Subject: arc welding robot for our single-station cells

We sell welding cells to job shops that make frames and trailer parts. We need a six-axis arc welding robot on its own floor platform, complete with torch, wire feeder and two wire spools. We expect to sell 300 a year. It is a mid-priced product: cost matters, but so does a long life over two shifts a day.

It must reach 2 m from the base's turning axis to the wrist and carry 6 kg at the tool flange, torch included. From base to flange, our programs use axis speeds of 172, 135, 259, 294, 294 and 427°/s. The base must turn through at least 300°. Repeatability should be within ±0.1 mm, and a replacement arm must run the old programs.

The feet may take up 1.1 x 1.4 m of concrete floor. The whole machine, with full spools, may weigh 450 kg.

The tool flange follows ISO 9409-1-50-4-M6. Our torches are water-cooled, with a 48 mm body and a Euro plug, and weld at 350 A and 60% duty. The feeder may load its place with 150 N. A second wire must stand ready, so each spool place bears 200 N; spools are 270 mm across and 100 mm wide, with a 52 mm bore.

The controller and power sources stand in cabinets of their own. They supply 220 V three-phase to the motors and 24 V to the brakes, and all leads must end at the robot's base. Spatter and grinding dust are everywhere. If one of the big axes runs away to the end of its travel, we want to change a cheap part on site and not a main one.

The maker is a robot builder with its own machine shop. Dies for single pieces can't be paid back at this number, and two fitters with one hoist build each robot.

**Design reasoning**

**What 6 kg at 2 m asks of the joints**

Take the arm stretched out level. With estimated masses of 31 kg for the upper arm, 24 for the elbow, 19 for the feeder with its shelf, 14 for the forearm, 4 for the wrist and 6 of payload, the shoulder (J2) carries 9.81 x (31 x 0.4 + 24 x 0.85 + 19 x 0.8 + 14 x 1.56 + 4 x 1.86 + 6 x 2.06), or about 880 N m. If the forearm dips some 30°, the feeder above it swings forward, and this rises to about 910 N m. The elbow (J3) then carries about 290 N m. The torch sits beside the flange, about 0.2 m from the wrist centre, so J4 and J5 see about 15 N m with the wrist's own weight. J6 sees 6 x 9.81 x 0.125 = 7.4 N m.

**One-sided arm, offset elbow**

The links are 150 mm from J1 to J2, 760 mm to J3, then 1,080 mm along the forearm with a 200 mm offset. Stretched out, that gives 150 + 760 + √(1,080² + 200²) = 2,008 mm.

A forked upper arm would carry the elbow symmetrically, but it needs a second bearing at each joint and boxes in the J2 motor. I put the arm on one side, on the reducers' own bearings. The price is twist: about 67 kg from the elbow outward, 141 mm beside the beam's middle, gives 93 N m. The aluminium beam is 120 mm wide at its waist with 13 mm walls, a section modulus of about 84 cm³. At J2's peak of 3,060 N m it bends at 36 MPa.

A forearm in line with J3 would be simpler, but the J3 motor's shaft would then block its rear end. The offset leaves that end open for a belt and for the wrist's leads.

**Nine lines through a turning base**

Cables round the outside of the base would have to wrap with its whole turn. A motor on the J1 axis would fill the only other way. So the J1 motor stands beside the axis and drives a hollow cycloidal reducer through a 24:76 spur stage. A tube of 54 mm bore takes motor leads, harness, welding cable, water and gas. The motor leads have just over 0.8 m between grips, so 175° twists them by about 215° per metre; they are ordered for 360.

**Motors and reducers**

All six motors are bought servos with brakes and absolute encoders. J1 to J3 get cycloidal reducers, whose bearings also carry the links.

- J1, 2 kW at 116:1: 7.7 x 116.4 x 0.8 = about 715 N m.
- J2, 2 kW at 161:1: 7.7 x 161 x 0.85 = about 1,050 N m, against 910. No balancer is needed.
- J3, 1.3 kW at 81:1: 412 N m, against 290.
- J4, 400 W through a belt and a hollow strain-wave reducer, 75:1: 57 N m.
- J5 and J6, 150 W each: 28 and 17 N m.

At the programs' speeds the J1 to J4 motors turn at 3,300 to 3,700 rpm and the J6 motor at about 4,300. J5 is the tight one: 49 x 100 x 1.2 = 5,880 rpm of 6,000.

**Wrist motors in the fork**

Wrist motors at the elbow would need concentric shafts through the forearm. I place both in the root of the fork, with a belt in each cheek; J6 goes on through a bevel pair on the J5 axis. Two motors of 0.54 kg at 1.6 m cost 17 N m at J2, and the J4 bore stays free for four thin leads.

The torch cable is 32 mm thick and can't pass that bore. A wrist hollow enough for it needs larger and dearer reducers, so the cable runs outside, where it is also quick to change.

**Castings where shape pays, sheet elsewhere**

At 300 a year a sand-casting pattern pays back and a die doesn't. Welded links would need jigs and many fitter's hours. Base and turret are ductile iron, stiff and close to the axis. The links are aluminium A356, since each kilogram at the wrist costs 18 N m at J2. The castings have 1.5° of draft on their main bodies and 3 mm of stock on machined faces.

Pieces from metal sheet are laser cut, and bent where needed. Shafts and flanges are turned. The platform is welded from S235 box section. Its 120 x 60 mm cross members lie directly under the base's four M16 screws, which find 22 mm of thread in a 23 mm adapter plate.

A round dowel and a diamond pin locate the base on that plate, so that a replacement arm stands where the old one stood.

**Ends of travel that bend**

Outstretched and loaded, the arm has about 175 kg m² round J1, an estimate with the motor's rotor included. At 3.0 rad/s that is 790 J. A rubber buffer for that would be bulky. A stop pin with a 28 mm round shank of unhardened S355 takes it in little room: 28³/6 x 400 MPa = 1,460 N m, so with the drive off it bends through about 31°. With its lever of 53 mm the blow is some 28 kN on average. The bent pin is drawn out upward through the 66 mm bore that holds its body. J2 and J3 have 24 mm posts on the same principle, with polyurethane caps for slow overruns. The J3 post stands 122 mm from its axis: at 112 mm its foot would lie 7 mm under the elbow's hub, and the elbow would have to come off first. J4 has a soft 8 mm dowel.

On this platform the upper arm meets the deck's corners at 125°, and the J2 post must have bent fully before that. Round J2 the outstretched arm has about 110 kg m², and the motor's rotor, through 161:1, an estimated 65 more. At 2.36 rad/s that is 490 J. The post yields at 24³/6 x 400 MPa = 920 N m. With the drive off and the arm's weight helping, it bends through (490 + 910 x 0.15) / 920 = 0.68 rad, or 39°. Its lever is 32 mm and it stands 172 mm from J2, so the arm turns about 9° meanwhile. J2 therefore ends at 105°: the cap meets the turret's rib at 109°, the post itself takes the load at 111°, and the arm stands still at about 120°.

J3 isn't right yet at its lower end, where the forearm folds down past the turret. It ends at 85° and its post takes the load at 93°, but the fork meets the turret's cheek at 88 to 91°, as J4 stands. Round J3 the arm has about 30 kg m², and the motor's rotor an estimated 12 more; at 4.52 rad/s that is 430 J. The post bends through (430 + 290 x 0.15) / 920 = 0.51 rad, or 29°, and the forearm turns about 8° meanwhile. With J3 ending at 65° it would stand still at about 82°.

**Wire, current and spatter**

The feeder rides on the elbow, which keeps the torch cable to about 1.05 m. The spools hang on the turret, where they load neither J2 nor J3. Welding current must not find the arm's earth, so the feeder stands on a 3 mm acetal plate with bushed screws, and the wire fittings have plastic bushes. The connector panel and the covers of tail, neck and fork close on nitrile gaskets squeezed from 1 to 0.8 mm.

**Building and opening it**

The J1 reducer and then the base are fitted to the upturned turret. This unit is set on the platform, and the upper arm and the elbow are hoisted on. On a bench, neck and fork are joined and the wrist is built into the fork; the whole then goes onto the elbow. The wrist leads go through J4 plugs first, one at a time. Spools, feeder and torch come last. The connector panel comes out 200 mm on its loops, to change the encoder battery or a fuse.

**Check against the brief**

- Reach 2 m: met, 2,008 mm.
- Payload 6 kg: met by calculation for holding it on every axis; J2 is closest, and the link masses must be weighed.
- Axis speeds: within the motors' speed limits, with 2% left on J5; under full load to be tested.
- Base turn 300°: met, 350°.
- Repeatability and exchange of arms: to be tested.
- Floor 1.1 x 1.4 m: met, 0.98 x 1.27 m over the foot plates.
- Mass 450 kg: not shown. The estimate of 425 kg leaves only 25, so the parts' masses must be added up and the first robot weighed with full spools.
- Feeder 150 N: met at rest, 150 x 178 / (80 x 5²/6) = 80 MPa in the shelf, against 235 for S235; fatigue from the arm's starts and stops must be worked out. Spools 200 N: met, 200 x 70 / (90 x 8²/6) = 15 MPa in the brackets, against the same 235.
- Flange, torch, spools and supply: met, with four M6 on a 50 mm circle, a 48 mm clamp and Euro socket, two 52 mm hubs for 270 x 100 mm spools, and 220 V motors with 24 V brakes, fed through the base's panel.
- Two fitters, one hoist: units are lifted one at a time; to be tried on the first robot.
- 350 A at 60%: the 70 mm² cable carries 5 A/mm²; heating to be tested.
- Spatter, dust and life over two shifts: to be tested.
- Runaway: calculated with the drives off, to be tested; missed at J3's lower end. The controller must be shown to cut a runaway drive before its stop: J2's peak torque would add 3,060 x 0.15 = 460 J in the first 9° alone, and the post would bend further. The J1 pin and the posts of J2 and J3 are changed in place. At its forward end J2 stops about 5° short of the deck. At J3's lower end the fork strikes the turret before the post bends. Before release J3 must end at about 65° there, and the elbow's stop rib must move with it; the model still has 85°. The struck ribs may dent and must be looked over; whether they withstand the blow, some 29 kN on J3's aluminium one, is still to be calculated.
- Cost: not costed.

Some weak spots stay open. The outside torch cable limits how far J4 and J6 turn together, and the controller still needs that limit. J5 at its end uses 1.0 m of the cable's length, which must grow if it pulls there. J5 and J6 have no stops of their own and rely on the controller: they need stops, or safety-rated limits.

design.py (build123d, millimetres) builds the pieces and their assembly, and ends with product, the parts list, where each made piece names the folder of its shop programs. Its other words: bodies: what moves as one, the first standing still; joins: how the copies of a body hold; joints: a tree, each at 0 in the pose drawn; couples: gears, screws, belts and cables; cables: drawn only; order: each copy with the way it comes from, and how far; show: about six seconds of the product at work; stands: false if it is held, hung or bolted down; mounted: what a wall, door or bench holds; carries: the load of its use; yearly: how many are made in a year; spec: the ratings, loads, sizes and flows of such a product; drives: what moves each axis; tools: tool points with their payload; tolerances: datums, sizes and fits that matter, by piece. Part 1 of 6:

FILE: design.py
"""Six-axis arc welding robot, 2 m reach, on its platform, with torch, wire feeder and two spools.

Each link has a frame of its own: X forward along the arm, Y to its left, Z up.
The controller and the power sources stand in cabinets of their own; the cables end at the base.
"""

import math
from bisect import bisect
from collections import namedtuple
from functools import cache
from itertools import accumulate

from build123d import *


# ---------------------------------------------------------------- axes
SHOULDER = (150, 505)  # J2: forward of J1, above the mounting face
UPPER_ARM = 760  # J2 to J3
ELBOW_OFFSET = 200  # J3 to the J4 line
FOREARM_LENGTH = 1080  # J3 to J5, along the J4 line
POSE = dict(J1=-5, J2=-4, J3=12.5, J4=0, J5=54, J6=-26)  # from upper arm upright, forearm and wrist level
LIMITS = dict(J1=(-175, 175), J2=(-85, 105), J3=(-170, 85), J4=(-150, 150), J5=(-105, 130), J6=(-220, 220))
# The stops lie just past these ranges. J2 ends at 105, so that its stop post can bend fully before the upper arm meets the deck's corners at 125.
# J3 must still come down from 85 to about 65: the fork meets the turret's cheek at 88 to 91, before the J3 post takes the load at 93.
# The controller keeps elbow, forearm and torch above deck and floor, and the torch off the forearm.
DRAFT = 1.5
STOCK = 3  # on the machined faces of castings
PLAY = 0.04  # comes off every spigot
PRESS = 0.01  # comes off the seats of bearings: N7; the small 6900s are tight on their shafts only
NIP = 0.04  # a clamped bearing ring stands this far out of its seat

# ---------------------------------------------------------------- platform
DECK = (980, 1170, 5)
RAIL, CROSS_MEMBER = (80, 60, 4), (120, 60, 5)  # box sections: wide, high, wall
LEG = (80, 75, 4)  # square, long, wall
FOOT_PLATE = (130, 8)  # long, thick
ANCHOR_OUT = 25
ADAPTER, ADAPTER_PLATE = (490, 460, 23), 25  # as faced, and as cut; it is let into the deck and lies on the cross members
RAIL_Z = FOOT_PLATE[1] + LEG[1] + RAIL[1] / 2
DECK_Z = RAIL_Z + RAIL[1] / 2
MOUNT_Z = DECK_Z + ADAPTER[2]

# ---------------------------------------------------------------- bought drive parts
Motor = namedtuple("Motor", "flange plate spigot pilot pcd screw length shaft shoulder reach key end_screw")
LARGE = Motor(130, 14, 110, 5, 145, 8, 220, 22, 7, 55, 6, 8)  # 2 kW, J1 and J2
ELBOW_MOTOR = LARGE._replace(length=182)  # 1.3 kW, J3
MOTOR_SEAL = (LARGE.shaft + 3, 35, 4)  # lip seal in the spigot of these three, whose shafts stand in the reducers' grease
MEDIUM = Motor(60, 7, 50, 3, 70, 5, 150, 14, 12, 24.5, 5, 5)  # 400 W, J4
SMALL = Motor(40, 5, 30, 2.5, 46, 4, 108, 8, 5, 17.5, 2, 3)  # 150 W, J5 and J6
# Reducers stand on their output face; levels: start of the case, both faces of its flange, its end.
Reducer = namedtuple("Reducer", "flange pcd count screw spigot hub hub_pcd hub_count hub_screw hollow levels ratio")
J1_GEAR = Reducer(250, 233, 10, 10, 210, 176, 142, 8, 12, 71, (8, 30, 53, 71), 36.75)
J2_GEAR = Reducer(221, 204, 12, 10, 186, 160, 130, 12, 10, 0, (14, 38, 58, 73), 161)
J3_GEAR = Reducer(159, 145, 12, 6, 130, 110, 88, 8, 8, 0, (12, 38, 54, 68), 81)
J4_GEAR = Reducer(142, 132, 12, 5, 122, 110, 100, 12, 5, 32, (5, 18, 30, 42), 50)  # hollow size 32: its bearing takes 580 N m of tilt
J5_GEAR = Reducer(70, 64, 12, 3, 70, 45, 34, 8, 6, 0, (3, 3, 29.7, 29.7), 100)  # flat size 20: a plain cylinder, open at the back
J6_GEAR = J5_GEAR._replace(ratio=50)
FLAT_FLOOR, FLAT_DOWEL_R, FLAT_BORE = 15, 19, 13  # of that unit: the level of its cup's floor; the pin hole in its output; the bore behind its bearing seat
GREASE_WAYS = {J1_GEAR: (55, 135), J2_GEAR: (40, 180), J3_GEAR: (26, 180)}  # through the cycloids' carriers, so that new grease drives the old out past the discs: radius, angle
GREASE_RING = 12  # O-ring round each, on the output face
INPUT_GEAR = (34, 70)  # of the J2 and J3 reducers: across, long
MODULE, PINION_TEETH, CENTRE_TEETH, BACKLASH = 2, 24, 76, 0.12  # J1 spur stage
BEVEL_MODULE, BEVEL_TEETH, BEVEL_FACE = 1.5, 20, 7
BELT_PITCH, BELT_WIDTH, PULLEY_LENGTH = 5, 9, 16  # HTD 5M
WRIST_TEETH, J4_TEETH = (20, 24), (24, 36)  # motor pulley, driven pulley
J4_BELT, J5_BELT, J6_BELT = 305, 635, 500
O_RING, O_RING_SEAT, O_RING_FITTED = 2, 2.75, 1.6  # cord; the chamfer, or the depth of the recess, that squeezes it by a fifth
GASKET_SHEET, GASKET = 1, 0.8  # as cut, and squeezed
KEYS = {2: (0.8, 1), 5: (2, 2.3), 6: (2.5, 2.8)}  # DIN 6885, by width: how far the key stands out of its shaft, depth of the hub's keyway
WASHER = {4: (4.3, 9, 0.8), 8: (8.4, 16, 1.6), 10: (10.5, 20, 2), 12: (13, 24, 2.5), 16: (17, 30, 3)}  # ISO 7089
WIDE_WASHER = {3: (3.2, 12, 1), 5: (5.5, 18, 2), 6: (6.4, 17, 3), 8: (9, 28, 3)}
GENERATOR_WASHER = (3.2, 9, 0.8)  # ISO 7093
DIAMOND_PINS, PIN_LAND, PIN_PRESS = {4: 10, 6: 12, 8: 20, 12: 24}, 0.2, 0.02  # beside a spigot or a round dowel the second locator is a diamond pin: length by diameter; its lands' width, in diameters; its p6 shank's oversize
ZERO_KEY = 6  # each axis has two notches or two holes that a key or pin of this size enters at its zero

# ---------------------------------------------------------------- base
BASE_BOLTS = (356, 304)
BASE_DOWELS = [(140, -165), (-140, 165)]  # a round one and a diamond pin put an exchanged robot back on its taught points
CROSS_Y = BASE_BOLTS[0] / 2  # the platform's cross members lie under these bolts
FOOT = (416, 380, 20)
DRUM = (205, 191, 175)  # radius at the foot and at the top, height
J1_FACE = 125  # the J1 reducer's output face
J1_BOSS = (95, 130)  # underside and top of its seat
BOX_FACE, BOX_HALF, BOX_TOP = -290, 122, 164
PANEL = (208, 146, 4)
PANEL_Z = 84
SOCKET_Y, SOCKET_HOLES = 65, (32, 103)  # size 16B rectangular connectors
MEDIA_Z, MEDIA_HOLES = -44, (0, 72)
MEDIA_PORTS = [(23, (0, 0)), (12, (25, 9)), (12, (25, -9)), (12, (-25, -9)), (12, (-25, 9))]  # welding current, water out and back, gas, J1's grease: across, place
BOARD, BOARD_HOLES, BOARD_Z, STANDOFF = (66, 76, 1.6), (57, 67), 14, 10
BOARD_INLET, RETURN_PLUG, BACKUP_PLUG, BRAKE_PLUGS = (16, 30), (0, 21), (-16, -31), [(25 - 10 * k, 12) for k in range(6)]  # 24 V, the brakes' returns, encoder backup, brakes J1 to J6
CELL_Y, CELL_PEGS = -14, (23.24, 6)  # AA cell holder
PANEL_EARTH, BASE_EARTH, LUG_REACH = (40, 20), (-48, 0), 11  # earth stud and earth screw; from a lug's eye to its barrel
J1_FACE_RING = 78  # O-ring between the tube and the reducer's screws
TUBE, TUBE_SEAT, TUBE_COLLAR = (60, 54, 246), 61, (69, 5)  # cable tube through J1: outside, bore, top; its seat in the base; its collar: across, thick
TUBE_SEAL, CENTRE_BEARING = (TUBE[0], 75, 8), (70, 90, 10)  # lip seal; bearing 6814
BUSH = (51.5, 10, 5)  # in both ends of the tube: bore, length in the tube, flange
HARNESS_D, MEDIA_D = 24, 26  # over their sleeves
POWER_D, J3_POWER_D, WRIST_LEAD_D = 13, 12, 5  # screened torsion cables with a brake pair: 4 x 2.5 mm2, 4 x 1.5 mm2; the wrist's leads
# What passes J1: across, place in the tube, place in the base's cable grip
J1_LANES = {"J1 power": (POWER_D, (-16.5, 8), (71, -22)), "J1 encoder": (6, (-9, 18), (-68, 2)), "J2 power": (POWER_D, (3, 18.5), (57, -8)), "J2 encoder": (6, (14.5, 16), (-56, 2)), "harness": (HARNESS_D, (-9, -9.5), (-65, -27)),
            **{name: (d, lane, (u, v + MEDIA_Z)) for (name, d, lane), (_, (u, v)) in zip((("welding", 16, (12, -9)), ("water out", 8, (19.5, 3)), ("water back", 8, (9, 4.5)), ("gas", 6, (0, 6))), MEDIA_PORTS)}}
GREASE_LANE, EARTH_LANE = (MEDIA_PORTS[4][1][0], MEDIA_PORTS[4][1][1] + MEDIA_Z), (56, -40)  # also in that grip
GRIP_SEAT, GRIP_T, PILLAR = 250, 16, 60  # both grips stand off on pillars, and leave the cables about a metre to twist in
GRIP_SCREWS, PANEL_PILLARS = [(-22, 38), (22, 38)], [(-40, -20), (40, -20)]
GRIP_LANES = {"J1 power": (-21, 20), "J1 encoder": (-9, 28), "J2 power": (4, 29), "J2 encoder": (17, 25)}  # in the turret's grip
J1_STOP_R, J1_STOP_ANGLE = 160, -120  # the stop pin in the turret
STOP_PIN, STOP_HEAD, STOP_ROOT = (28, 120, 228), (86, 6, 76), (188, 3)  # across, tip, seat; its head: across, thick, screw circle; its shank's root: level, radius
STOP_TOOTH, STOP_RUN_OUT = (11, 15, 5), (20, 20)  # the pin's end: thick at the tip, long, slope of its flanks; from there to the round shank: slope, radius
STOP_PLUG = 66  # the pin's body in the turret: the bent shank passes its bore
J1_RIB = (4.5, 132)  # in the base, opposite the pin: degrees from its middle to the pin as they meet, top
J1_BUTTRESS = (133, 185, 50, 4)  # under that rib: inner and outer radius, wide, room under the pin's tip
J1_ZERO = (198, 160)  # pin holes in the turret's skirt and the base: radius, angle
BASE_FLOOR, HOLDING_PCD = 112, 300  # round the reducer; four holes in it hold the casting on the mill and are then plugged

# ---------------------------------------------------------------- turret
TURRET_R = 218
TURRET_FACE = J1_FACE + J1_GEAR.levels[2]
J1_MOTOR = (-MODULE * (PINION_TEETH + CENTRE_TEETH) / 2, 0)
J1_PAD = 266
PINION_Z, GEAR_ROOF, SEAL_SEAT = 199, 219, 232
PINION_ROOM, PINION_WALL = 29, 11  # radius of the grease bath round the J1 pinion, and its wall
CHEEK = (132, -38, -112)  # radius, motor side, arm side
J2_PAD, J2_FACE = -15, -126
COLUMN = [(195, -140, 191, -110, 118, 4, 0), (270, -140, 200, -110, 118, 4, 0), (330, -130, 222, -110, 118, 4, 0),
          (400, -100, 251, -110, 110, 4.5, 0), (450, -80, 269, -110, 100, 5, 0), (505, -70, 277, -110, 90, 5, 0)]
COLUMN_WALL = 12
NEAR_PAD, FAR_PAD = (116, (102, 274)), (-228, (0, 250))  # spool bracket pads: face, middle
PAD_SCREWS = (96, 48)
LIFTING_PCD = 316  # four holes hold the casting on the mill, then take lifting eyes or plugs
BUFFER = (40, 28, 16, 2)  # polyurethane cap on the J2 and J3 stop posts: across, its top over the arm's face, long, its end wall
POST, POST_FOOT = (24, 20), (64, 10, 48)  # such a post: across, its root under the arm's face; its foot: across, thick, screw circle
J2_STOP_R, J3_STOP_R, J3_STOP_ANGLE = 172, 122, -85  # the posts' feet clear the hubs beside them, so that a bent post comes out in place
J2_RIB, J3_RIB = (40, 17), (28, 20)  # what the buffers strike: wide, degrees past the buffer's place at the end of the range
J2_RIB_TIP, J2_RIB_T = J2_STOP_R + 12, 20  # radius, thick
J3_RIB_TIPS, J3_RIB_BEVEL = (J3_STOP_R + 10, J3_STOP_R + 1), 7  # radii of the two ends of the J3 stop block; the bevel over their struck faces
STOP_EYE_R, STOP_EYE_BACK = 97, 12  # the holes in that block: radius, degrees behind a rib's middle
RIB_FILLET, RIB_RUN_OUT, RIB_SUNK = 12, 36, 6  # at the foot of a struck face; degrees from a rib's middle to the end of its foot or gusset, and how deep that lies in the hub
RIB_GAP = BUFFER[1] - BUFFER[2]  # from the arm's face: the struck faces end at the cap's rim, so that none meets a bent post nearer its root

# ---------------------------------------------------------------- upper arm
ARM_PARTING = -143
LOWER_HUB = (122, -115, -176)  # radius, inner face, outer face
UPPER_HUB = (80, -91, -160)
LOWER_FLOOR, UPPER_FLOOR = -146, -120  # under the carrier screws
BEAM = [(30, -108, 108, -172, -117, 4, ARM_PARTING), (150, -72, 97, -172, -116, 4, ARM_PARTING), (230, -55, 80, -171, -115, 4, ARM_PARTING),
        (330, -46, 74, -170, -113, 4, ARM_PARTING), (500, -46, 82, -170, -109, 4, ARM_PARTING), (640, -48, 82, -165, -102, 4, ARM_PARTING), (745, -66, 72, -157, -94, 4, ARM_PARTING)]
BEAM_WALL = 13
HUB_COVER = 3
GUARD_PAD, GUARD_Z, GUARD_LENGTH, CLAMP_Z = -174, 366, 156, 480
LOOM_X, LOOM_PITCH, LOOM_CLAMP = 42, 36, (68, 32, 30)  # twin clamps for harness and media lead: their middle on the arm, from one cable to the other; long, high, wide
LOOM_CLAMPS = [(LOOM_X, z) for z in (GUARD_Z - 33, GUARD_Z + 63, CLAMP_Z)] + [(2, 630)]  # the first lies well inside the guard, which lengthens the loop round J2; the last keeps both cables inside the far spool's bracket
TURRET_CLAMP, TURRET_CLAMP_TILT = (25, 365), 40  # on that bracket, outside the plane that the arm sweeps; it aims at J2, which spares the loop at both ends of the range
LOOM_LOOP, LOOP_PITCH = [(142, 10, 66), (123, 150, 120)], 30  # that loop round the hub: x, z, heading; from one cable to the other. Both bend on 3.5 diameters or more
ARM_EARTH = (LOOM_X, GUARD_Z - 6)  # under the guard

# ---------------------------------------------------------------- elbow
J3_PAD, J3_FACE = 5, -100
ELBOW_HUB = (88, -88)
J3_CLOCK = 8  # of the motor's flange
STRUT_ANGLE = 45
STRUT = [(0, -80, 70, -42, 14, 3.5, 0), (70, -92, 52, -42, 18, 3.5, 0), (130, -99, 24, -42, 33, 3.5, 0), (180, -102, 18, -42, 36, 3.5, 0),
         (245, -103, 38, -42, 38, 3.5, 0), (322, -92, 26, -38, 36, 3.5, 0)]
BARREL, SHROUD = (72, 322), 77  # radius, front face; radius round the J4 reducer
J4_LINE = (0, ELBOW_OFFSET)
J4_FACE = 326
TAIL_RIM, TAIL_FLOOR, TAIL_END = 97, 113, 40
GLAND, GLAND_FACE, GLAND_PCD, GLAND_SCREWS = (146, 64), 38, 58, 6
GLAND_LANES = [(J3_POWER_D, (0, -6.5)), (6, (9.5, 1)), (6, (4.5, 8.5)), (6, (-4.5, 8.5)), (6, (-9.5, 1))]  # J3 and J4 leads and the feeder's
ENTRY, ENTRY_FACE = (225, 150), -82  # where the harness enters
SHORT_PILLAR = (4, 30, 10)  # three carry the harness's grip, two the guard over the J4 pulley: M, long, stud
SHELF_FEET = (144, 216)
ELBOW_EYES = [(SHELF_FEET[0] - 7, 279), (SHELF_FEET[1] + 7, 279)]  # holes through the shelf's feet hold the casting on the mill
SHELF_Z, SHELF_SCREWS = 286, (60, 56, (180, 0))
J4_TUBE, J4_SHAFT_BORE = (25, 21), 28  # cable tube: outside, bore
J4_BUSH, J4_TUBE_OUT, J4_TUBE_GROUND = (19, 6, 3), 6, 0.1  # in both ends of that tube: bore, length in the tube, flange; how far the tube stands out of the shaft; what comes off it
J4_COUPLING = (52, 45, 32, 4)  # between input shaft and wave generator: flange, screw circle, pilot, thickness
J4_SEAL, J4_FACE_RING = (J4_TUBE[0], J4_COUPLING[2], 4), 36  # lip seal between wave generator and tube; O-ring between output and flange
J4_BEARING, J4_BEARING_PRESS, J4_SHOULDER = (35, 47, 7), 0.025, 38  # 6807; comes off its aluminium seat, which stays tight for 54 K; the shaft behind it
SNAP_RING = (33.9, 2.3, 1.5, 1.6)  # SW 35 before it: groove across, ring wide, thick, groove wide
BEARING_PLATE = (42, 63, 55, 2)  # clamps its outer ring: bore, across, screw circle, thick
J4_WINDOW, J4_PLATE, J4_GASKET_RIM = (64, 61.4), (76, 72, 39), 4  # the J4 motor passes it; its plate: wide, high, to its screws; the gasket between them
LEAD_GUARD, LEAD_GROMMET = (35, 2), 18  # over the J4 pulley: radius, thick; the hole where it grips the wrist leads
J4_FLANGE = (144, 324, 338)  # across, rear, front
J4_STOP_PIN, J4_STOP_ANGLE = (8, 24), 60  # a soft dowel in that flange, on the circle of the reducer's case screws: across, long; its place
J4_STOP, J4_STOP_PLATE = (9.2, 9.5, 21), 10  # the block that it meets, opposite it under two of those screws: wide, thick, degrees to each end; thick as cut

# ---------------------------------------------------------------- forearm
NECK_ENDS = (J4_FLANGE[2], 726)
NECK_FLANGE, NECK_PCD = 14, 124
NECK_BOLT_ANGLES = (-34, -12, 12, 34, 146, 168, 192, 214)
NECK = [(345, -62, 64, -43, 43, 3.4, 0), (400, -56, 61, -42, 42, 3.8, 0), (470, -39, 60, -42, 42, 4, 0), (560, -34, 59, -42, 42, 4, 0),
        (650, -36, 59, -42, 42, 4, 0), (719, -46, 62, -43, 43, 3.4, 0)]
NECK_WALL, NECK_PAD = 7, 44
NECK_COVER = [(655, 9, 35), (392, 26, 18), (392, -8, 18)]
NECK_COVER_SCREWS = [(684, 9), (380, 9), *((x, z) for x in (438, 528, 618) for z in (-20, 38))]
FORK_SIDE = [(FOREARM_LENGTH, 0, 52), (835, 18, 60), (779, 30, 27), (773, -1, 21), (965, -173, -150)]
FORK_SCREWS = [(1053, 48), (982, 58), (902, 67), (830, 72), (764, 45), (760, -8), (823, -17), (905, -17), (981, -19), (1048, -36), (1126, -3)]
FORK_ROOT = [(NECK_ENDS[1] - 5, -70, 70, -70, 70, 2, 0), (765, -69, 68, -71, 71, 2.1, 0), (810, -55, 64, -70, 70, 2.5, 0), (860, -33, 60, -66, 66, 3, 0), (910, -17, 55, -58, 58, 3, 0)]
FORK_RIM, FORK_FLOOR, FORK_GAP, FORK_FRONT = 74, 56, 44, 965
RIM_WIDTH, COVER_HEIGHT = 11, 9
WRIST_MOTOR_Z = 23
J5_COVER = [(0, 0, 39), (-80, 39, 7), (-80, 5, 9)]  # carries the J5 reducer and the bearing of its input shaft; about the wrist centre
J5_COVER_SEAT, J5_COVER_T, J5_COVER_SCREWS, J5_COVER_DOWEL = -54, 8, [(-48, 4), (-80, 7), (-40, 34), (-80, 39)], [(-64, 22)]
J5_ZERO = (46.5, 25)  # pin holes in the left cheek's rim and the wrist: radius, angle
NECK_SOCKET, NECK_SOCKET_SEATS, NECK_SOCKET_SIZE, NECK_SOCKET_PITCH = (645, 9), (-40, -28), (32, 28, 28), 18  # for the wrist motors' plugs, under the neck's cover: place; outer and inner seat; size; its screws
LOOM_PLUG, LOOM_PLUG_PITCH = (12, 22, 9, 5), 14  # one on each wrist lead: across, long, its nose across, long; it passes the J4 tube's bushes beside three leads
NECK_GRIP, NECK_GRIP_SIZE = (570, NECK_SOCKET[1]), (16, 24, 30)  # takes the leads' twist before those plugs: place; size
INPUT_SEAL, J5_COVER_HUB, J5_RING = (14, 22, 3), (32, 2), (53, 1.5)  # lip seal behind each wrist pulley; the J5 cover's hub: across, proud; the O-ring on the J5 reducer's back

# ---------------------------------------------------------------- wrist and torch
WRIST_HALF = 42
HEAD = (58, 91, 52)  # rear, face, half height
HEAD_SCREWS = (60, 80)
END_PLATE, FLANGE_SEAL = 8, (63, 5)
J5_FACE, J6_FACE, J5_WEB = -29, 89, 6
TOOL_FACE, TOOL_D, TOOL_PILOT, TOOL_PCD, TOOL_RECESS = 112, 63, 31.5, 50, 6  # tool flange ISO 9409-1-50-4-M6: 63 h8 outside, 31.5 H7 inside, four M6, a 6 H7 pin hole
TOOL_LAND, TOOL_SEAT = 55, 97  # where the seal runs; under the reducer's screws
BEVEL_PLUGS, BEVEL_PLUG_Z = [(23, 0)], 39  # grease plug over the bevel gears, and its top; the strain wave gears keep their first filling
J6_ZERO = (0, 41)  # a gauge on the tool flange is pinned into the head here
CARTRIDGE = (27, WRIST_HALF, 58)  # nose, seat, end, from the wrist centre
CARTRIDGE_SIZE, TRUNNION_SIZE = (35, 55, 44), (45, 60, 52)  # nose, flange, screw circle; the trunnion's bore lets a driver at the J5 output's screws
WRIST_BEARING = (TRUNNION_SIZE[1], 78, 10)  # 6812
TRUNNION_RING = (41.5, 36, 2.5)  # O-ring on the trunnion's nose: bore; its groove: from, wide
PULLEY_Y = FORK_FLOOR + SMALL.shoulder
TORCH_OFFSET, TORCH_D, TORCH_REAR = 125, 48, 4
CLAMP_X, CLAMP_HALF = (130, 178), 35
CLAMP_SCREWS = (30, 59, (sum(CLAMP_X) / 2, 0))
TORCH_PIN = [(sum(CLAMP_X) / 2, 0)]  # clocks the torch in its saddle
TORCH_BEND, TORCH_ANGLE, TORCH_TIP = 346, 32, 148

# ---------------------------------------------------------------- wire supply
SHELF_T, NECK_COVER_T, GLAND_T = 5, 4, 4
WIRE_LINE = (100, 375)  # through the feeder: y, z
FEEDER_SCREWS, FEEDER_FOOT = (240, 42, (-50, 73)), (-200, 245, 42, 104)
FEEDER_INSULATOR, FEEDER_BUSH = 3, (9, 20, 3)  # plate under the foot; bush round each screw: its hole, flange across and thick
MEDIA_CLAMP, MEDIA_CLAMP_AT, MEDIA_CLAMP_PITCH = (52, 35, 30), (SHELF_SCREWS[2][0], -67), 40  # holds the media lead over the shelf's edge: long, high, wide; place; its screws
FEEDER_FLOOR = SHELF_Z + SHELF_T + FEEDER_INSULATOR
PLUG_TILT = 4
HOOD_X, HOOD_Y, HOOD_SEAT, HOOD_T = (-12, -214), (68, 147), 476, 1.5
HOOD_HOLES = [(-176, 102), (-56, 102)]
BRACKET_T = 8
NEAR_SPOOL, FAR_SPOOL = (-110, 394), (-163, 628)
SPOOL = (270, 100, 52)  # across, wide, bore
COIL = (132, 244)  # inside, outside
FITTING_THREAD = 24  # of both conduit fittings, M16 x 1.5
SPINDLE_PCD = 76
GUARD = (156, 122, 1.85)  # clear guard: radius at its back, depth, wall
WIRE_WINDOW, GUARD_TURNS = (130, 20, 112), (15, -45)  # in its wall: wide, from, to; how far each guard is turned to its wire
WIRE_D = 1.2
NEAR_TAB, FAR_TAB = ((-280, 538), (-334, 538)), ((-365, 800), (-365, 716))  # edges that the conduit holders are bent off
NEAR_HOLE, FAR_HOLE = 56, 34  # from the bend
INSULATOR = (20, 3)  # bush in that hole: across, its flange's thickness
BEND_RADIUS = 1.2  # inner, in thicknesses


# ---------------------------------------------------------------- modelling aids
PITCH = {3: 0.5, 4: 0.7, 5: 0.8, 6: 1.0, 8: 1.25, 10: 1.5, 12: 1.75, 16: 2.0}
TAP_DRILL = {3: 2.5, 4: 3.3, 5: 4.2, 6: 5.0, 8: 6.8, 10: 8.5, 12: 10.2, 16: 14.0}
CLEAR = {3: 3.4, 4: 4.5, 5: 5.5, 6: 6.6, 8: 9.0, 10: 11.0, 12: 13.5, 16: 18.0}
CAP_HEAD = {3: (5.5, 2.5), 4: (7, 3), 5: (8.5, 4), 6: (10, 5), 8: (13, 6), 10: (16, 8), 12: (18, 10), 16: (24, 14)}  # ISO 4762: head, key
BUTTON_HEAD = {3: (5.7, 1.65, 2), 4: (7.6, 2.2, 2.5), 5: (9.5, 2.75, 3)}  # ISO 7380: head, height, key
FLATS = {"X": Plane.YZ, "Y": Plane.XZ, "Z": Plane.XY}
MIDDLE = [(0, 0)]


def polar(r, angle, centre=(0, 0)):
    return centre[0] + r * math.cos(math.radians(angle)), centre[1] + r * math.sin(math.radians(angle))


def ring(pcd, count, start=0, centre=(0, 0)):
    return [polar(pcd / 2, start + k * 360 / count, centre) for k in range(count)]


def grid(w, h, centre=(0, 0)):
    return [(centre[0] + i * w / 2, centre[1] + j * h / 2) for i, j in ((1, 1), (-1, 1), (-1, -1), (1, -1))]


def flat(axis, level):
    """The plane square to that axis; sketches on it read (y, z), (x, z) or (x, y)."""
    return FLATS[axis].offset(-level if axis == "Y" else level)


def seats(way, level, at=MIDDLE):
    """Places on a face that looks toward way, such as "-Y", with their z pointing out of it."""
    on = flat(way[1], level)
    out = Vector(*(int(way[0] + "1") * (a == way[1]) for a in "XYZ"))
    return [Plane(on.from_local_coords(p), x_dir=on.x_dir, z_dir=out).location for p in at]


def outline(corners):
    """A face through corners (u, v) or (u, v, radius)."""
    shape = Face(Wire.make_polygon([(*c[:2], 0) for c in corners]))
    for u, v, radius in (c for c in corners if len(c) > 2):
        shape = shape.fillet_2d(radius, [shape.vertices().sort_by_distance((u, v, 0))[0]])
    return shape if shape.normal_at().Z > 0 else -shape


def oblong(u0, u1, v0, v1, radius=0):
    return outline([(u, v, radius)[:3 if radius else 2] for u, v in ((u0, v0), (u1, v0), (u1, v1), (u0, v1))])


def disc(d, centre=(0, 0)):
    return Face(Wire.make_circle(d / 2, Plane((*centre, 0))))


def runs(circles):
    """The straight runs of a band laid anticlockwise round circles (u, v, r); it passes those of negative r on their other side."""
    out = []
    for a, b in zip(circles, circles[1:] + circles[:1]):
        way = math.degrees(math.atan2(b[1] - a[1], b[0] - a[0]) + math.asin((a[2] - b[2]) / math.dist(a[:2], b[:2])))
        out.append((polar(a[2], way - 90, a), polar(b[2], way - 90, b), way))
    return out


def wrap(circles, inset=0):
    """The face inside such a band."""
    lines = runs([(u, v, r - inset) for u, v, r in circles])
    arcs = [Edge.make_tangent_arc(a[1], polar(1, a[2]), b[0]) for a, b in zip(lines, lines[1:] + lines[:1])]
    return Face(Wire([e for (p, q, _), arc in zip(lines, arcs) for e in (Edge.make_line(p, q), arc)]))


def holed(sketch, d, at):
    return sketch - [disc(d, p) for p in at]


def slab(sketch, axis, start, end, taper=0, mode=Mode.ADD):
    """Extrudes a sketch between two levels of an axis; taper is the draft toward the end."""
    way = Vector(*(a == axis for a in "XYZ")) * (end - start)
    faces = [flat(axis, start) * f for f in sketch.faces()]
    extrude([f if f.normal_at().dot(way) > 0 else -f for f in faces], abs(end - start), taper=taper, mode=mode)


def spun(corners, axis="Z", centre=(0, 0), mode=Mode.ADD):
    """Revolves a half section of corners (r, level) or (r, level, radius) about an axis through centre."""
    place = seats("+" + axis, 0, [centre])[0]
    revolve(place * (Plane.XZ * outline(corners)), Axis(place), mode=mode)


def cut_at(corners, places):
    tool = Solid.revolve(Plane.XZ * outline(corners), 360, Axis.Z)
    add([place * tool for place in places], mode=Mode.SUBTRACT)


def face(way, level):
    """Machines a face: takes off all that stands beyond it."""
    split(bisect_by=Plane(seats(way, level)[0]), keep=Keep.BOTTOM)


def pocket(way, level, depth, sketch):
    slab(sketch, way[1], level, level - int(way[0] + "1") * depth, mode=Mode.SUBTRACT)


def bore(way, level, d, depth, at=MIDDLE, lead=0, fit=False):
    """A round, flat-bottomed seat with a lead-in chamfer; fit marks an H7 seat."""
    mouth = [(d / 2 + lead, 0), (d / 2, -lead)] if lead else [(d / 2, 0)]
    cut_at([(0, 0), *mouth, (d / 2, -depth), (0, -depth)], seats(way, level, at))


def drill(way, level, d, depth, at=MIDDLE):
    cut_at([(0, 0), (d / 2, 0), (d / 2, -depth), (0, -depth - 0.182 * d)], seats(way, level, at))


def sink(way, level, d, depth, at=MIDDLE):
    """Room for a screw's head, made with a twist drill."""
    cut_at([(0, 0), (d / 2, 0), (d / 2, -depth), (0, -depth - 0.3 * d)], seats(way, level, at))


def ream(way, level, d, depth, at=MIDDLE):
    """An H7 hole for a dowel."""
    r = d / 2 - 0.1
    cut_at([(0, 0), (d / 2, 0), (d / 2, -depth), (r, -depth), (r, -depth - 1.5), (0, -depth - 1.5 - 0.364 * r)], seats(way, level, at))


def keyway(d, key, start, end):
    """A DIN 6885 keyway in a bore about Z, toward +X."""
    slab(oblong(0, d / 2 + KEYS[key][1], -key / 2, key / 2), "Z", start, end, mode=Mode.SUBTRACT)


def ring_groove(d, root, start, width):
    """A groove round a turned piece, from the diameter d down to root."""
    slab(disc(d + 1) - disc(root), "Z", start, start + width, mode=Mode.SUBTRACT)


def key_top(d, key):
    return d / 2 + KEYS[key][0]


def tap(way, level, size, depth, at=MIDDLE, through=False):
    """A metric coarse thread; a blind one is drilled three pitches deeper."""
    r, end = TAP_DRILL[size] / 2, depth + 3 * PITCH[size]
    tail = [(0, -depth)] if through else [(r, -depth), (r, -end), (0, -end - 0.364 * r)]
    cut_at([(0, 0), (size / 2, 0), (size / 2, -depth), *tail], seats(way, level, at))


def blank(sketch, t):
    """A piece cut from sheet."""
    slab(sketch, "Z", 0, t)


def flange(a, b, t, legs, holes=(), skew=(0, 0)):
    """Bends a strip off the edge from a to b of a blank, which lies to the left of it. legs: (angle, straight length).
    holes, in the first leg: (d, from the bend, from its middle). skew: how far the corners of its end lie toward b."""
    along = Vector(*b) - Vector(*a)
    at = Plane((*a, t / 2), x_dir=(along.Y, -along.X, 0), z_dir=-along).location
    for k, (angle, length) in enumerate(legs):
        radius = math.copysign((BEND_RADIUS + 0.5) * t, angle)
        cross = at * (Plane.YZ * oblong(-t / 2, t / 2, -along.length, 0))
        revolve(cross, Axis(at * Pos(0, radius) * Rot(0 if angle > 0 else 180, 0, 0)), abs(angle))
        at = at * Pos(0, radius) * Rot(0, 0, angle) * Pos(0, -radius)
        leg = outline([(0, 0), (length, -skew[0]), (length, -along.length - skew[1]), (0, -along.length)])
        for d, out, aside in holes if k == 0 else ():
            leg = holed(leg, d, [(out, -along.length / 2 - aside)])
        extrude([at * (flat("Y", 0) * f) for f in leg.faces()], t / 2, both=True)
        at = at * Pos(length, 0)


def section(x, y0, y1, z0, z1, n, mid, slope):
    """The outline across X at x: y0 to y1 wide at height mid, z0 to z1 high; n is 2 for an ellipse, 6 for nearly square. Both halves lean in by slope, the draft."""
    y, half, edges = (y0 + y1) / 2, (y1 - y0) / 2, []
    for high in (z1 - mid, z0 - mid):
        lean = slope * abs(high)
        turns = [k * math.pi / 400 for k in range(401)]
        rise = [abs(math.sin(t)) ** (2 / n) if 0 < k < 400 else 0 for k, t in enumerate(turns)]
        fine = [Vector(x, y + (half - lean * r) * math.copysign(abs(math.cos(t)) ** (2 / n), math.cos(t)), mid + high * r) for t, r in zip(turns, rise)]
        run = [0, *accumulate((b - a).length for a, b in zip(fine, fine[1:]))]
        spots = [(bisect(run, s := run[-1] * k / 12) - 1, s) for k in range(1, 12)]
        points = [fine[0], *(fine[i] + (fine[i + 1] - fine[i]) * ((s - run[i]) / (run[i + 1] - run[i])) for i, s in spots), fine[-1]]
        ways = [Vector(0, -lean, way * high).normalized() * (run[-1] / 12) for way in (1, -1)]
        edges.append(Edge.make_spline(points, ways, parameters=list(range(13)), scale=False))
    return Wire(edges)


def even(rows, count=14):
    """Rows at even steps, on curves that pass through the given ones and never overshoot them."""
    steps = [b[0] - a[0] for a, b in zip(rows, rows[1:])]
    rates = [[(v - u) / h for u, v in zip(a, b)] for a, b, h in zip(rows, rows[1:], steps)]
    slopes = [rates[0], *([2 * p * q / (p + q) if p * q > 0 else 0 for p, q in zip(a, b)] for a, b in zip(rates, rates[1:])), rates[-1]]
    out = []
    for i in range(count):
        s, k = i * sum(steps) / (count - 1), 0
        while k < len(steps) - 1 and s > steps[k]:
            s, k = s - steps[k], k + 1
        t, h = s / steps[k], steps[k]
        out.append([(1 + 2 * t) * (1 - t) ** 2 * a + t * (1 - t) ** 2 * h * p + t * t * (3 - 2 * t) * b + t * t * (t - 1) * h * q for a, b, p, q in zip(rows[k], rows[k + 1], slopes[k], slopes[k + 1])])
    return out


def body(rows, at, wall=0):
    """A smooth, drafted solid through rows (along, from, to, from, to, fullness, widest line), or the room inside it."""
    rows = [(x, a + wall, b - wall, c + wall, d - wall, n, mid) for x, a, b, c, d, n, mid in rows]
    return Solid.make_loft([at * section(*r, math.tan(math.radians(DRAFT))) for r in even(rows)])


def drafted(sketch, axis, parting, low, high):
    """A cast block that narrows to both sides of its parting."""
    for end in (low, high):
        slab(sketch, axis, parting, end, taper=DRAFT)


def blend(builder, radius, test=lambda edge: True):
    """Rounds the edges that the last feature has made."""
    fillet([edge for edge in builder.edges(Select.NEW) if test(edge)], radius)


def ends_drafted(start, end, reach):
    """A sketch on Z of all between two levels of X, drafted from the parting y = 0 out to reach."""
    lean = reach * math.tan(math.radians(DRAFT))
    return outline([(start + lean, -reach), (end - lean, -reach), (end, 0), (end - lean, reach), (start + lean, reach), (start, 0)])


def collar(sketch, start, end):
    """A cast flange across X."""
    with BuildPart() as flange:
        slab(sketch, "X", start, end)
        slab(ends_drafted(start, end, 150), "Z", -300, 300, mode=Mode.INTERSECT)
    return flange.part


UPRIGHT = Plane((0, 0, 0), x_dir=(0, 0, 1), z_dir=(0, 1, 0))  # rows read (z, x0, x1, y0, y1)
LENGTHWISE = Plane((0, 0, 0), x_dir=(1, 0, 0), z_dir=(0, -1, 0))  # rows read (x, z0, z1, -y1, -y0)


# ---------------------------------------------------------------- frames, and the patterns that two pieces share
BASE = Pos(0, 0, MOUNT_Z) * Rot(0, 0, -90)
TURRET = BASE * Rot(0, 0, POSE["J1"])
ARM = TURRET * Pos(SHOULDER[0], 0, SHOULDER[1]) * Rot(0, POSE["J2"], 0)
ELBOW = ARM * Pos(0, 0, UPPER_ARM) * Rot(0, POSE["J3"], 0)
FOREARM = ELBOW * Pos(0, 0, ELBOW_OFFSET) * Rot(POSE["J4"], 0, 0)
WRIST = FOREARM * Pos(FOREARM_LENGTH, 0, 0) * Rot(0, POSE["J5"], 0)
TOOL = WRIST * Rot(POSE["J6"], 0, 0)


def case_holes(gear, centre=(0, 0)):
    return ring(gear.pcd, gear.count, 180 / gear.count, centre)


def hub_holes(gear, centre=(0, 0)):
    return ring(gear.hub_pcd, gear.hub_count, 180 / gear.hub_count, centre)


def hub_dowel(gear, centre=(0, 0)):
    return [polar(FLAT_DOWEL_R if gear.flange == gear.spigot else gear.hub_pcd / 2, 0, centre)]


def grease_way(gear, centre=(0, 0)):
    return [polar(*GREASE_WAYS[gear], centre)]


def zero_notch(inner, outer, angle, centre=(0, 0)):
    return wrap([(*polar(r, angle, centre), ZERO_KEY / 2) for r in (inner, outer)])


def about_wrist(places):
    """From the wrist centre to the forearm's origin."""
    return [(FOREARM_LENGTH + p[0], *p[1:]) for p in places]


def motor_holes(motor, centre=(0, 0), clock=0):
    return ring(motor.pcd, 4, 45 + clock, centre)


def plate_holes(motor, centre=(0, 0)):
    """Three slotted M4 screws hold a motor plate."""
    off = J4_PLATE[2] if motor == MEDIUM else motor.flange / 2 + 6.5
    return [(centre[0] + u, centre[1] + v) for u, v in ((-9, off), (9, off), (0, -off))]


def pulley_r(teeth):
    return teeth * BELT_PITCH / math.tau - 0.57


def belt_centres(length, teeth):
    """Centre distance of a belt over two pulleys."""
    free = length - sum(teeth) * BELT_PITCH / 2
    return free / 2 - ((teeth[1] - teeth[0]) * BELT_PITCH / math.pi) ** 2 / (4 * free)


def bend_rise(t):
    """From the start of a square bend to the middle of the sheet after it."""
    return (BEND_RADIUS + 0.5) * t


ELBOW_AXIS = (0, UPPER_ARM)
WRIST_AXIS = (FOREARM_LENGTH, 0)
J2_SEAT, J3_SEAT = J2_FACE + J2_GEAR.levels[2], J3_FACE + J3_GEAR.levels[2]
J4_SEAT, J6_SEAT = J4_FACE - J4_GEAR.levels[2], J6_FACE - J6_GEAR.levels[2]
J4_MOTOR = (belt_centres(J4_BELT, J4_TEETH), ELBOW_OFFSET)
J5_MOTOR, J6_MOTOR = ((FOREARM_LENGTH - math.sqrt(belt_centres(belt, WRIST_TEETH) ** 2 - WRIST_MOTOR_Z ** 2), WRIST_MOTOR_Z) for belt in (J5_BELT, J6_BELT))
J4_PULLEY_X, J4_INPUT_FACE = TAIL_FLOOR - MEDIUM.shoulder, J4_FACE - J4_GEAR.levels[3] - 1
J4_INPUT_SCREWS = ring(J4_COUPLING[1], 4, 45)
J4_RETAINERS, WRIST_RETAINERS = ring(BEARING_PLATE[2], 4, 45, J4_LINE), [polar(43, a, WRIST_AXIS) for a in (130, 210)]  # a plate and two washers keep the outer rings in their seats
J4_BEARING_X = TAIL_FLOOR - NIP
J4_CASE_FACE, J4_PIN = J4_FACE - J4_GEAR.levels[1], polar(J4_GEAR.pcd / 2, J4_STOP_ANGLE)
J4_STOP_SCREWS = [case_holes(J4_GEAR)[k] for k in (0, -1)]
J4_TUBE_ENDS = (J4_PULLEY_X - PULLEY_LENGTH - J4_TUBE_OUT, J4_FLANGE[2])
GUARD_PILLARS, LEAD_GUARD_X = [(-18, ELBOW_OFFSET + z) for z in (42, -42)], TAIL_FLOOR - SHORT_PILLAR[1] - LEAD_GUARD[1]
LEGS = grid(DECK[0] - LEG[0], DECK[1] - LEG[0])
ANCHORS = grid(DECK[0] - LEG[0], DECK[1] + 2 * ANCHOR_OUT)
ADAPTER_EYES = ring(340, 8, 22.5)  # hold the plate on the mill, and then drain the base
PANEL_SCREWS = [(y, z) for y in (-96, 96) for z in (-62, 0, 62)]
SOCKETS = [(-SOCKET_Y, 0), (SOCKET_Y, 0)]
SOCKET_SCREWS = [p for socket in SOCKETS for p in grid(*SOCKET_HOLES, socket)] + [(u, MEDIA_Z) for u in (-MEDIA_HOLES[1] / 2, MEDIA_HOLES[1] / 2)]
J1_PLUGS, J2_PLUGS, J3_PLUGS = [(62, 40)], ring(164, 2, 90, SHOULDER), [(-18, 0)]  # grease plugs on the motors' side of the reducers
J1_STOP = polar(J1_STOP_R, J1_STOP_ANGLE)
J1_STOP_SCREWS = ring(STOP_HEAD[2], 2, J1_STOP_ANGLE + 90, J1_STOP)
J2_ZERO, J3_ZERO = 135, -120  # where their notches lie, with the upper arm upright and the forearm level
HOLDING_HOLES, LIFTING_HOLES = ring(HOLDING_PCD, 4, 45), [polar(LIFTING_PCD / 2, a) for a in (-75, 22, 140, 220)]
J1_PLUG_Z, LIFTING_Z, J3_PLUG_X = 232, 228, -82
J2_STOPS = (90 - LIMITS["J2"][1] - J2_RIB[1], 90 - LIMITS["J2"][0] + J2_RIB[1])

J3_STOPS = (J3_STOP_ANGLE + LIMITS["J3"][1] + J3_RIB[1], J3_STOP_ANGLE + LIMITS["J3"][0] - J3_RIB[1])
STOP_EYE_ANGLES = (J3_STOPS[0] + STOP_EYE_BACK, J3_STOPS[1] - STOP_EYE_BACK)
STOP_EYES = [polar(STOP_EYE_R, angle) for angle in STOP_EYE_ANGLES]  # hold the casting on the mill
ARM_STUDS, STUD_LEVELS = [(0, J2_STOP_R), polar(J3_STOP_R, J3_STOP_ANGLE, ELBOW_AXIS)], (LOWER_HUB[1] + 1, UPPER_HUB[1])  # of the J2 and J3 stop posts
J2_RIB_FACE, J3_RIB_FACE = (level + RIB_GAP for level in STUD_LEVELS)
J3_BLOCK_END = J3_RIB_FACE - J3_RIB_BEVEL
POST_SEAT = POST[1] + POST_FOOT[1]
LOWER_COVER_SCREWS, UPPER_COVER_SCREWS = ring(2 * LOWER_HUB[0] - 22, 6), ring(2 * UPPER_HUB[0] - 18, 4, 45)
TAIL = [(0, ELBOW_OFFSET, BARREL[0] + 1), (107, ELBOW_OFFSET - 33, 22), (107, ELBOW_OFFSET + 33, 22)]
TAIL_SCREWS = [*(polar(BARREL[0] - 5, a, J4_LINE) for a in (90, 150, 210, 270)), *(polar(16, a, c) for a, c in ((-45, TAIL[1]), (45, TAIL[2])))]
GLANDS = [("+Y", GLAND_FACE, GLAND), ("-Y", ENTRY_FACE, ENTRY)]
LEAD_PORT = (-47, ELBOW_OFFSET)  # the wrist leads pass the belt here, in a plug that is parted to change it
LEADS = [(u, v) for u in (-3, 3) for v in (-3, 3)]
NECK_BOLTS = [polar(NECK_PCD / 2, a) for a in NECK_BOLT_ANGLES]
NECK_DOWELS = ring(NECK_PCD, 2, 90)
NECK_SOCKET_SCREWS = ring(NECK_SOCKET_PITCH, 2, 0, NECK_SOCKET) + ring(NECK_SOCKET_PITCH, 2, 90, NECK_GRIP)
LEAD_HEIGHT = NECK_SOCKET_SIZE[1] / 2  # of the four leads' middle over their seat
MEDIA_CLAMP_SCREWS = ring(MEDIA_CLAMP_PITCH, 2, 0, MEDIA_CLAMP_AT)
TOOL_HOLES, TOOL_PIN = ring(TOOL_PCD, 4, 45), [(0, TOOL_PCD / 2)]
TOOL_MOUNT = hub_holes(J6_GEAR)[::2]  # every other screw, so that the flange keeps its centring wall


def stop_rib(centre, angle, inner, outer, width, corner=5):
    return Pos(*centre) * Rot(0, 0, angle) * oblong(inner, outer, -width / 2, width / 2, corner)


def stop_end(centre, angle, side, hub, tip, width, corner):
    """The corners of a rib that is struck on that side: out of the hub, round the fillet at its foot, up the face and across the tip."""
    corners = ((hub + 5, side, RIB_FILLET), (tip, side, corner), (tip, -side, corner))
    return [polar(hub - RIB_SUNK, angle + side * RIB_RUN_OUT, centre)] + [(*polar(width / 2, angle + 90 * way, polar(r, angle, centre)), radius) for r, way, radius in corners]


def stop_flank(level):
    """From the J1 stop pin's axis to a flank of its tooth."""
    return STOP_TOOTH[0] / 2 + (level - STOP_PIN[1]) * math.tan(math.radians(STOP_TOOTH[2]))


@cache
def fork_screws():
    line = wrap(FORK_SIDE, RIM_WIDTH / 2).outer_wire()
    return [tuple(line.closest_points(Vertex(x, z, 0))[0])[:2] for x, z in FORK_SCREWS]


# ---------------------------------------------------------------- base: ductile iron, sand cast
@cache
def base_casting():
    low, high, top = DRUM
    with BuildPart() as base:
        slab(oblong(-FOOT[0] / 2, FOOT[0] / 2, -FOOT[1] / 2, FOOT[1] / 2, 32), "Z", -STOCK, FOOT[2] + 2, taper=DRAFT)
        spun([(0, -STOCK), (low + 9, -STOCK), (low + 8, 18, 4), (low, 24, 8), (high, top, 3), (high - 11, top, 3), (high - 13, BASE_FLOOR, 8), (104, BASE_FLOOR, 8), (102, J1_BOSS[1] + STOCK, 3), (84, J1_BOSS[1] + STOCK), (82, J1_FACE + STOCK), (0, J1_FACE + STOCK)])
        slab(oblong(BOX_FACE - STOCK - 4, -120, -BOX_HALF, BOX_HALF, 6) - disc(2 * high - 16), "Z", -STOCK, BOX_TOP, taper=DRAFT)  # connector box
        blend(base, 6, lambda edge: edge.center().Z > 2 * FOOT[2])
        for y in (-1, 1):  # cheeks that shield the plugs
            slab(outline([(-270, -STOCK), (-348, -STOCK), (-346, 18, 6), (-284, BOX_TOP - 6, 6), (-270, BOX_TOP - 6)]), "Y", y * (BOX_HALF - 16), y * (BOX_HALF - 6))
        (inner, outer, wide, room), foot = J1_BUTTRESS, BASE_FLOOR - 4  # the J1 stop on its buttress; the pin's tooth meets either flank flat
        slab(stop_rib((0, 0), J1_STOP_ANGLE + 180, inner, outer, wide, 3), "Z", foot, STOP_PIN[1] - room, taper=1)
        rib = [(r, side * (r * math.tan(math.radians(J1_RIB[0])) - stop_flank(foot)), 4) for r, side in ((inner, -1), (outer, -1), (outer, 1), (inner, 1))]
        slab(Rot(0, 0, J1_STOP_ANGLE + 180) * outline(rib), "Z", foot, J1_RIB[1], taper=STOP_TOOTH[2])
        blend(base, 3)
        slab(disc(22, polar(*J1_ZERO)), "Z", BOX_TOP - 4, top - 0.5, taper=3)
    return base.part


@cache
def base_core():
    """The room under the reducer's seat and in the connector box."""
    with BuildPart() as core:
        slab(oblong(BOX_FACE + 15, -130, 9, BOX_TOP - 9, 8), "Y", -BOX_HALF + 14, BOX_HALF - 14)
        spun([(0, 0), (DRUM[0] + 2, 0), (DRUM[1], DRUM[2]), (0, DRUM[2])], mode=Mode.SUBTRACT)
        spun([(0, -40), (DRUM[0] - 12, -40), (DRUM[0] - 10, -STOCK), (DRUM[0] - 11, 20), (DRUM[1] - 4, 101, 12), (104, 101, 6), (98, J1_BOSS[0] - STOCK, 3), (28, J1_BOSS[0] - STOCK), (27, 165), (0, 165)])
        slab(oblong(-88, 88, 9, 96, 16), "X", -230, -150)
        slab(oblong(-87, 87, PANEL_Z - 63, PANEL_Z + 63, 8), "X", BOX_FACE - 40, BOX_FACE + 20)
    return core.part


def make_base():
    with BuildPart() as base:
        add(base_casting())
        add(base_core(), mode=Mode.SUBTRACT)
        tap("+Z", BASE_FLOOR, 8, 12, HOLDING_HOLES, through=True)
        face("-Z", 0)
        bore("-Z", J1_BOSS[0] - 6, 176, 6)
        drill("-Z", J1_BOSS[0], CLEAR[J1_GEAR.hub_screw], 40, hub_holes(J1_GEAR))
        drill("-Z", 0, CLEAR[16], 24, grid(*BASE_BOLTS))
        bore("+Z", J1_BOSS[1] + 6, 216, 6)
        bore("+Z", J1_BOSS[1], J1_GEAR.hub, J1_BOSS[1] - J1_FACE, lead=1, fit=True)
        bore("+Z", J1_FACE, J1_FACE_RING + 2 * O_RING, O_RING_FITTED)
        tap("-Z", J1_BOSS[0], 5, 10, [BASE_EARTH])
        tap("-Z", J1_BOSS[0], 10, J1_FACE + STOCK - J1_BOSS[0], grease_way(J1_GEAR), through=True)
        bore("+Z", J1_FACE, GREASE_RING + 2 * O_RING, O_RING_FITTED, grease_way(J1_GEAR))
        bore("-Z", J1_BOSS[0], TUBE_SEAT - 0.5, 2, lead=1.25)
        bore("+Z", J1_FACE - O_RING_FITTED, TUBE_SEAT, J1_FACE - J1_BOSS[0], fit=True)  # in one set-up with the reducer's seat
        bore("+Z", FOOT[2] + 6, 32, 6, grid(*BASE_BOLTS))
        ream("+Z", J1_FACE, 8, 12, hub_dowel(J1_GEAR))
        ream("+Z", DRUM[2], ZERO_KEY, 8, [polar(*J1_ZERO)])
        ream("-Z", 0, 12, 14, BASE_DOWELS)
        pocket("-X", BOX_FACE - 60, 60, oblong(-PANEL[0] / 2 - 1, PANEL[0] / 2 + 1, -20, BOX_TOP + 20, 10))
        tap("-X", BOX_FACE, 5, 9, [(y, z + PANEL_Z) for y, z in PANEL_SCREWS])
    return base.part


# ---------------------------------------------------------------- turret: ductile iron, sand cast
@cache
def turret_casting():
    radius, near, far = CHEEK
    x, z = SHOULDER
    with BuildPart() as turret:
        add(body(COLUMN, UPRIGHT))
        add(body([(190, *COLUMN[0][1:]), *COLUMN[1:-1], (510, *COLUMN[-1][1:])], UPRIGHT, COLUMN_WALL), mode=Mode.SUBTRACT)
        slab(outline([(0, 200), (320, 200), (320, 500), (45, 500)]), "Y", -140, 140, mode=Mode.INTERSECT)
        slab(outline([(-130, 214), (130, 214), (130, 320), (108, 320, 20), (near - 2, 488), (-130, 488)]), "X", -200, 320, mode=Mode.INTERSECT)
        blend(turret, 4, lambda edge: edge.length > 15 and 300 < edge.center().Z < 487)  # the sloping rim
        spun([(0, near), (radius, near, 7), (radius, far - STOCK), (0, far - STOCK)], "Y", SHOULDER)
        blend(turret, 4)
        spun([(0, TURRET_FACE - STOCK), (131, TURRET_FACE - STOCK, 3), (134, 214, 8), (182, 208, 8), (188, 180, 4), (TURRET_R - 1, 179, 6), (TURRET_R, 187),
              (TURRET_R - 1, 197, 5), (208, 198, 3), (207, 214, 5), (130, 229), (0, 229)])
        blend(turret, 5)
        slab(outline([(2, 215), (20, 215), (64, 430), (46, 430)]), "Y", -104, near - 8)  # rib under the cheek
        slab(oblong(x - 72, x + 72, z - 72, z + 72, 12), "Y", near - 2, J2_PAD + STOCK, taper=6)
        slab(oblong(J1_MOTOR[0] - 69, J1_MOTOR[0] + 69, -69, 69, 14), "Z", 216, J1_PAD + STOCK, taper=2)
        slab(disc(108), "Z", 216, GRIP_SEAT, taper=2)
        for p in J1_PLUGS:
            slab(disc(28, p), "Z", 222, J1_PLUG_Z, taper=3)
        for p in LIFTING_HOLES:
            slab(disc(26, p), "Z", 214, LIFTING_Z, taper=5)
        slab(oblong(NEAR_PAD[1][0] - 70, NEAR_PAD[1][0] + 70, 208, 319, 10), "Y", NEAR_PAD[0] - 22, NEAR_PAD[0] + STOCK + 1)
        slab(oblong(-62, 62, 190, 290, 10), "Y", FAR_PAD[0] - STOCK, FAR_PAD[0] + 22)
        slab(oblong(-56, 56, 190, 232, 8), "Y", FAR_PAD[0] + 20, -190)  # its foot on the skirt
        slab(disc(2 * (PINION_ROOM + PINION_WALL), J1_MOTOR), "Z", 216, TURRET_FACE - STOCK + 1, taper=2)  # round the J1 pinion
        slab(disc(STOP_HEAD[0] + 2, J1_STOP), "Z", 206, STOP_PIN[2] + STOCK, taper=2)  # boss of the J1 stop pin
        slab(disc(STOP_PLUG + 18, J1_STOP), "Z", 210, TURRET_FACE - STOCK + 1, taper=2)
        slab(disc(STOP_PLUG - 2 * STOCK, J1_STOP), "Z", TURRET_FACE - 2 * STOCK, STOP_PIN[2] + 2 * STOCK, mode=Mode.SUBTRACT)
        for angle, side in zip(J2_STOPS, (1, -1)):  # the J2 stops, each with a gusset behind its struck face
            gusset = polar(radius - RIB_SUNK, angle - side * RIB_RUN_OUT, SHOULDER)
            rib = outline([*stop_end(SHOULDER, angle, side, radius, J2_RIB_TIP, J2_RIB[0], 8), gusset])
            slab(rib, "Y", J2_RIB_FACE, J2_RIB_FACE + J2_RIB_T)
    return turret.part


@cache
def turret_core():
    """The rooms of both reducers and both pinions."""
    with BuildPart() as core:
        spun([(0, -150), (110, -150), (110, J2_SEAT - STOCK), (90, J2_SEAT - STOCK), (90, -51, 3), (51, -51), (51, 10), (0, 10)], "Y", SHOULDER)
        spun([(0, 150), (102, 150), (102, 191), (107, 194), (107, GEAR_ROOF, 10), (86, GEAR_ROOF), (82, GEAR_ROOF - STOCK), (33, GEAR_ROOF - STOCK), (33, 300), (0, 300)])
        spun([(0, 185), (PINION_ROOM, 185), (PINION_ROOM, 226), (48, 232, 6), (48, 300), (0, 300)], "Z", J1_MOTOR)
    return core.part


def make_turret():
    with BuildPart() as turret:
        add(turret_casting())
        add(turret_core(), mode=Mode.SUBTRACT)
        tap("+Z", LIFTING_Z, 10, 20, LIFTING_HOLES, through=True)
        face("-Z", TURRET_FACE)
        bore("-Z", TURRET_FACE, J1_GEAR.spigot, 16, lead=O_RING_SEAT, fit=True)
        bore("-Z", GEAR_ROOF - 2 * STOCK, MODULE * (CENTRE_TEETH + 2) + 10, 2 * STOCK)  # 3 over the centre gear, 5 round it
        bore("-Z", GEAR_ROOF, CENTRE_BEARING[1] - PRESS, CENTRE_BEARING[2], lead=0.5, fit=True)
        bore("-Z", GEAR_ROOF + CENTRE_BEARING[2], 83, SEAL_SEAT - GEAR_ROOF - CENTRE_BEARING[2])
        bore("-Z", SEAL_SEAT, *TUBE_SEAL[1:], lead=1, fit=True)
        tap("-Z", TURRET_FACE, J1_GEAR.screw, 20, case_holes(J1_GEAR))
        bore("-Z", TURRET_FACE, STOP_PLUG, STOP_PIN[2] + STOCK + 1 - TURRET_FACE, [J1_STOP], fit=True)
        ream("-Z", TURRET_FACE, ZERO_KEY, 40, [polar(*J1_ZERO)])
        bore("+Z", STOP_PIN[2] + 6, STOP_HEAD[0] + 2, 6, [J1_STOP])
        bore("+Z", STOP_PIN[2], STOP_PLUG - 0.5, 2, [J1_STOP], lead=1)
        tap("+Z", STOP_PIN[2], 5, 12, J1_STOP_SCREWS)
        pocket("+Z", J1_PAD + 6, 6, oblong(J1_MOTOR[0] - 71, J1_MOTOR[0] + 71, -71, 71, 18))
        bore("+Z", J1_PAD, LARGE.spigot, 6, [J1_MOTOR], lead=O_RING_SEAT, fit=True)
        tap("+Z", J1_PAD, LARGE.screw, 18, motor_holes(LARGE, J1_MOTOR))
        tap("+Z", J1_PLUG_Z, 10, 16, J1_PLUGS, through=True)
        tap("+Z", GRIP_SEAT, 5, 11, GRIP_SCREWS)
        bore("-Y", CHEEK[2] - 6, 2 * CHEEK[0] + 8, 6, [SHOULDER])
        bore("-Y", CHEEK[2], J2_GEAR.flange + 5, J2_SEAT - CHEEK[2], [SHOULDER], lead=1)
        bore("-Y", J2_SEAT, J2_GEAR.spigot, 16, [SHOULDER], lead=O_RING_SEAT, fit=True)
        tap("-Y", J2_SEAT, J2_GEAR.screw, 18, case_holes(J2_GEAR, SHOULDER))
        pocket("-Y", CHEEK[2], 2, zero_notch(110, CHEEK[0] + 4, J2_ZERO, SHOULDER))
        pocket("-Y", FAR_PAD[0] - 6, 6, oblong(-74, 74, 178, 302, 10))
        tap("-Y", FAR_PAD[0], 10, 26, grid(*PAD_SCREWS, FAR_PAD[1]))
        pocket("+Y", J2_PAD + 6, 6, oblong(SHOULDER[0] - 76, SHOULDER[0] + 76, SHOULDER[1] - 74, SHOULDER[1] + 76, 12))
        bore("+Y", J2_PAD, LARGE.spigot, 6, [SHOULDER], lead=O_RING_SEAT, fit=True)
        tap("+Y", J2_PAD, LARGE.screw, 18, motor_holes(LARGE, SHOULDER))
        tap("+Y", CHEEK[1], 10, 18, J2_PLUGS, through=True)
        pocket("+Y", NEAR_PAD[0] + 8, 8, oblong(-10, 190, 232, 332, 10))
        tap("+Y", NEAR_PAD[0], 10, 26, grid(*PAD_SCREWS, NEAR_PAD[1]), through=True)
    return turret.part


# ---------------------------------------------------------------- upper arm: A356, sand cast
GUARD_PADS = [(LOOM_X - 36, LOOM_X + 28, GUARD_Z - 84, CLAMP_Z + 22), *((x - 26, x + 34, z - 18, z + 18) for x, z in LOOM_CLAMPS[3:])]
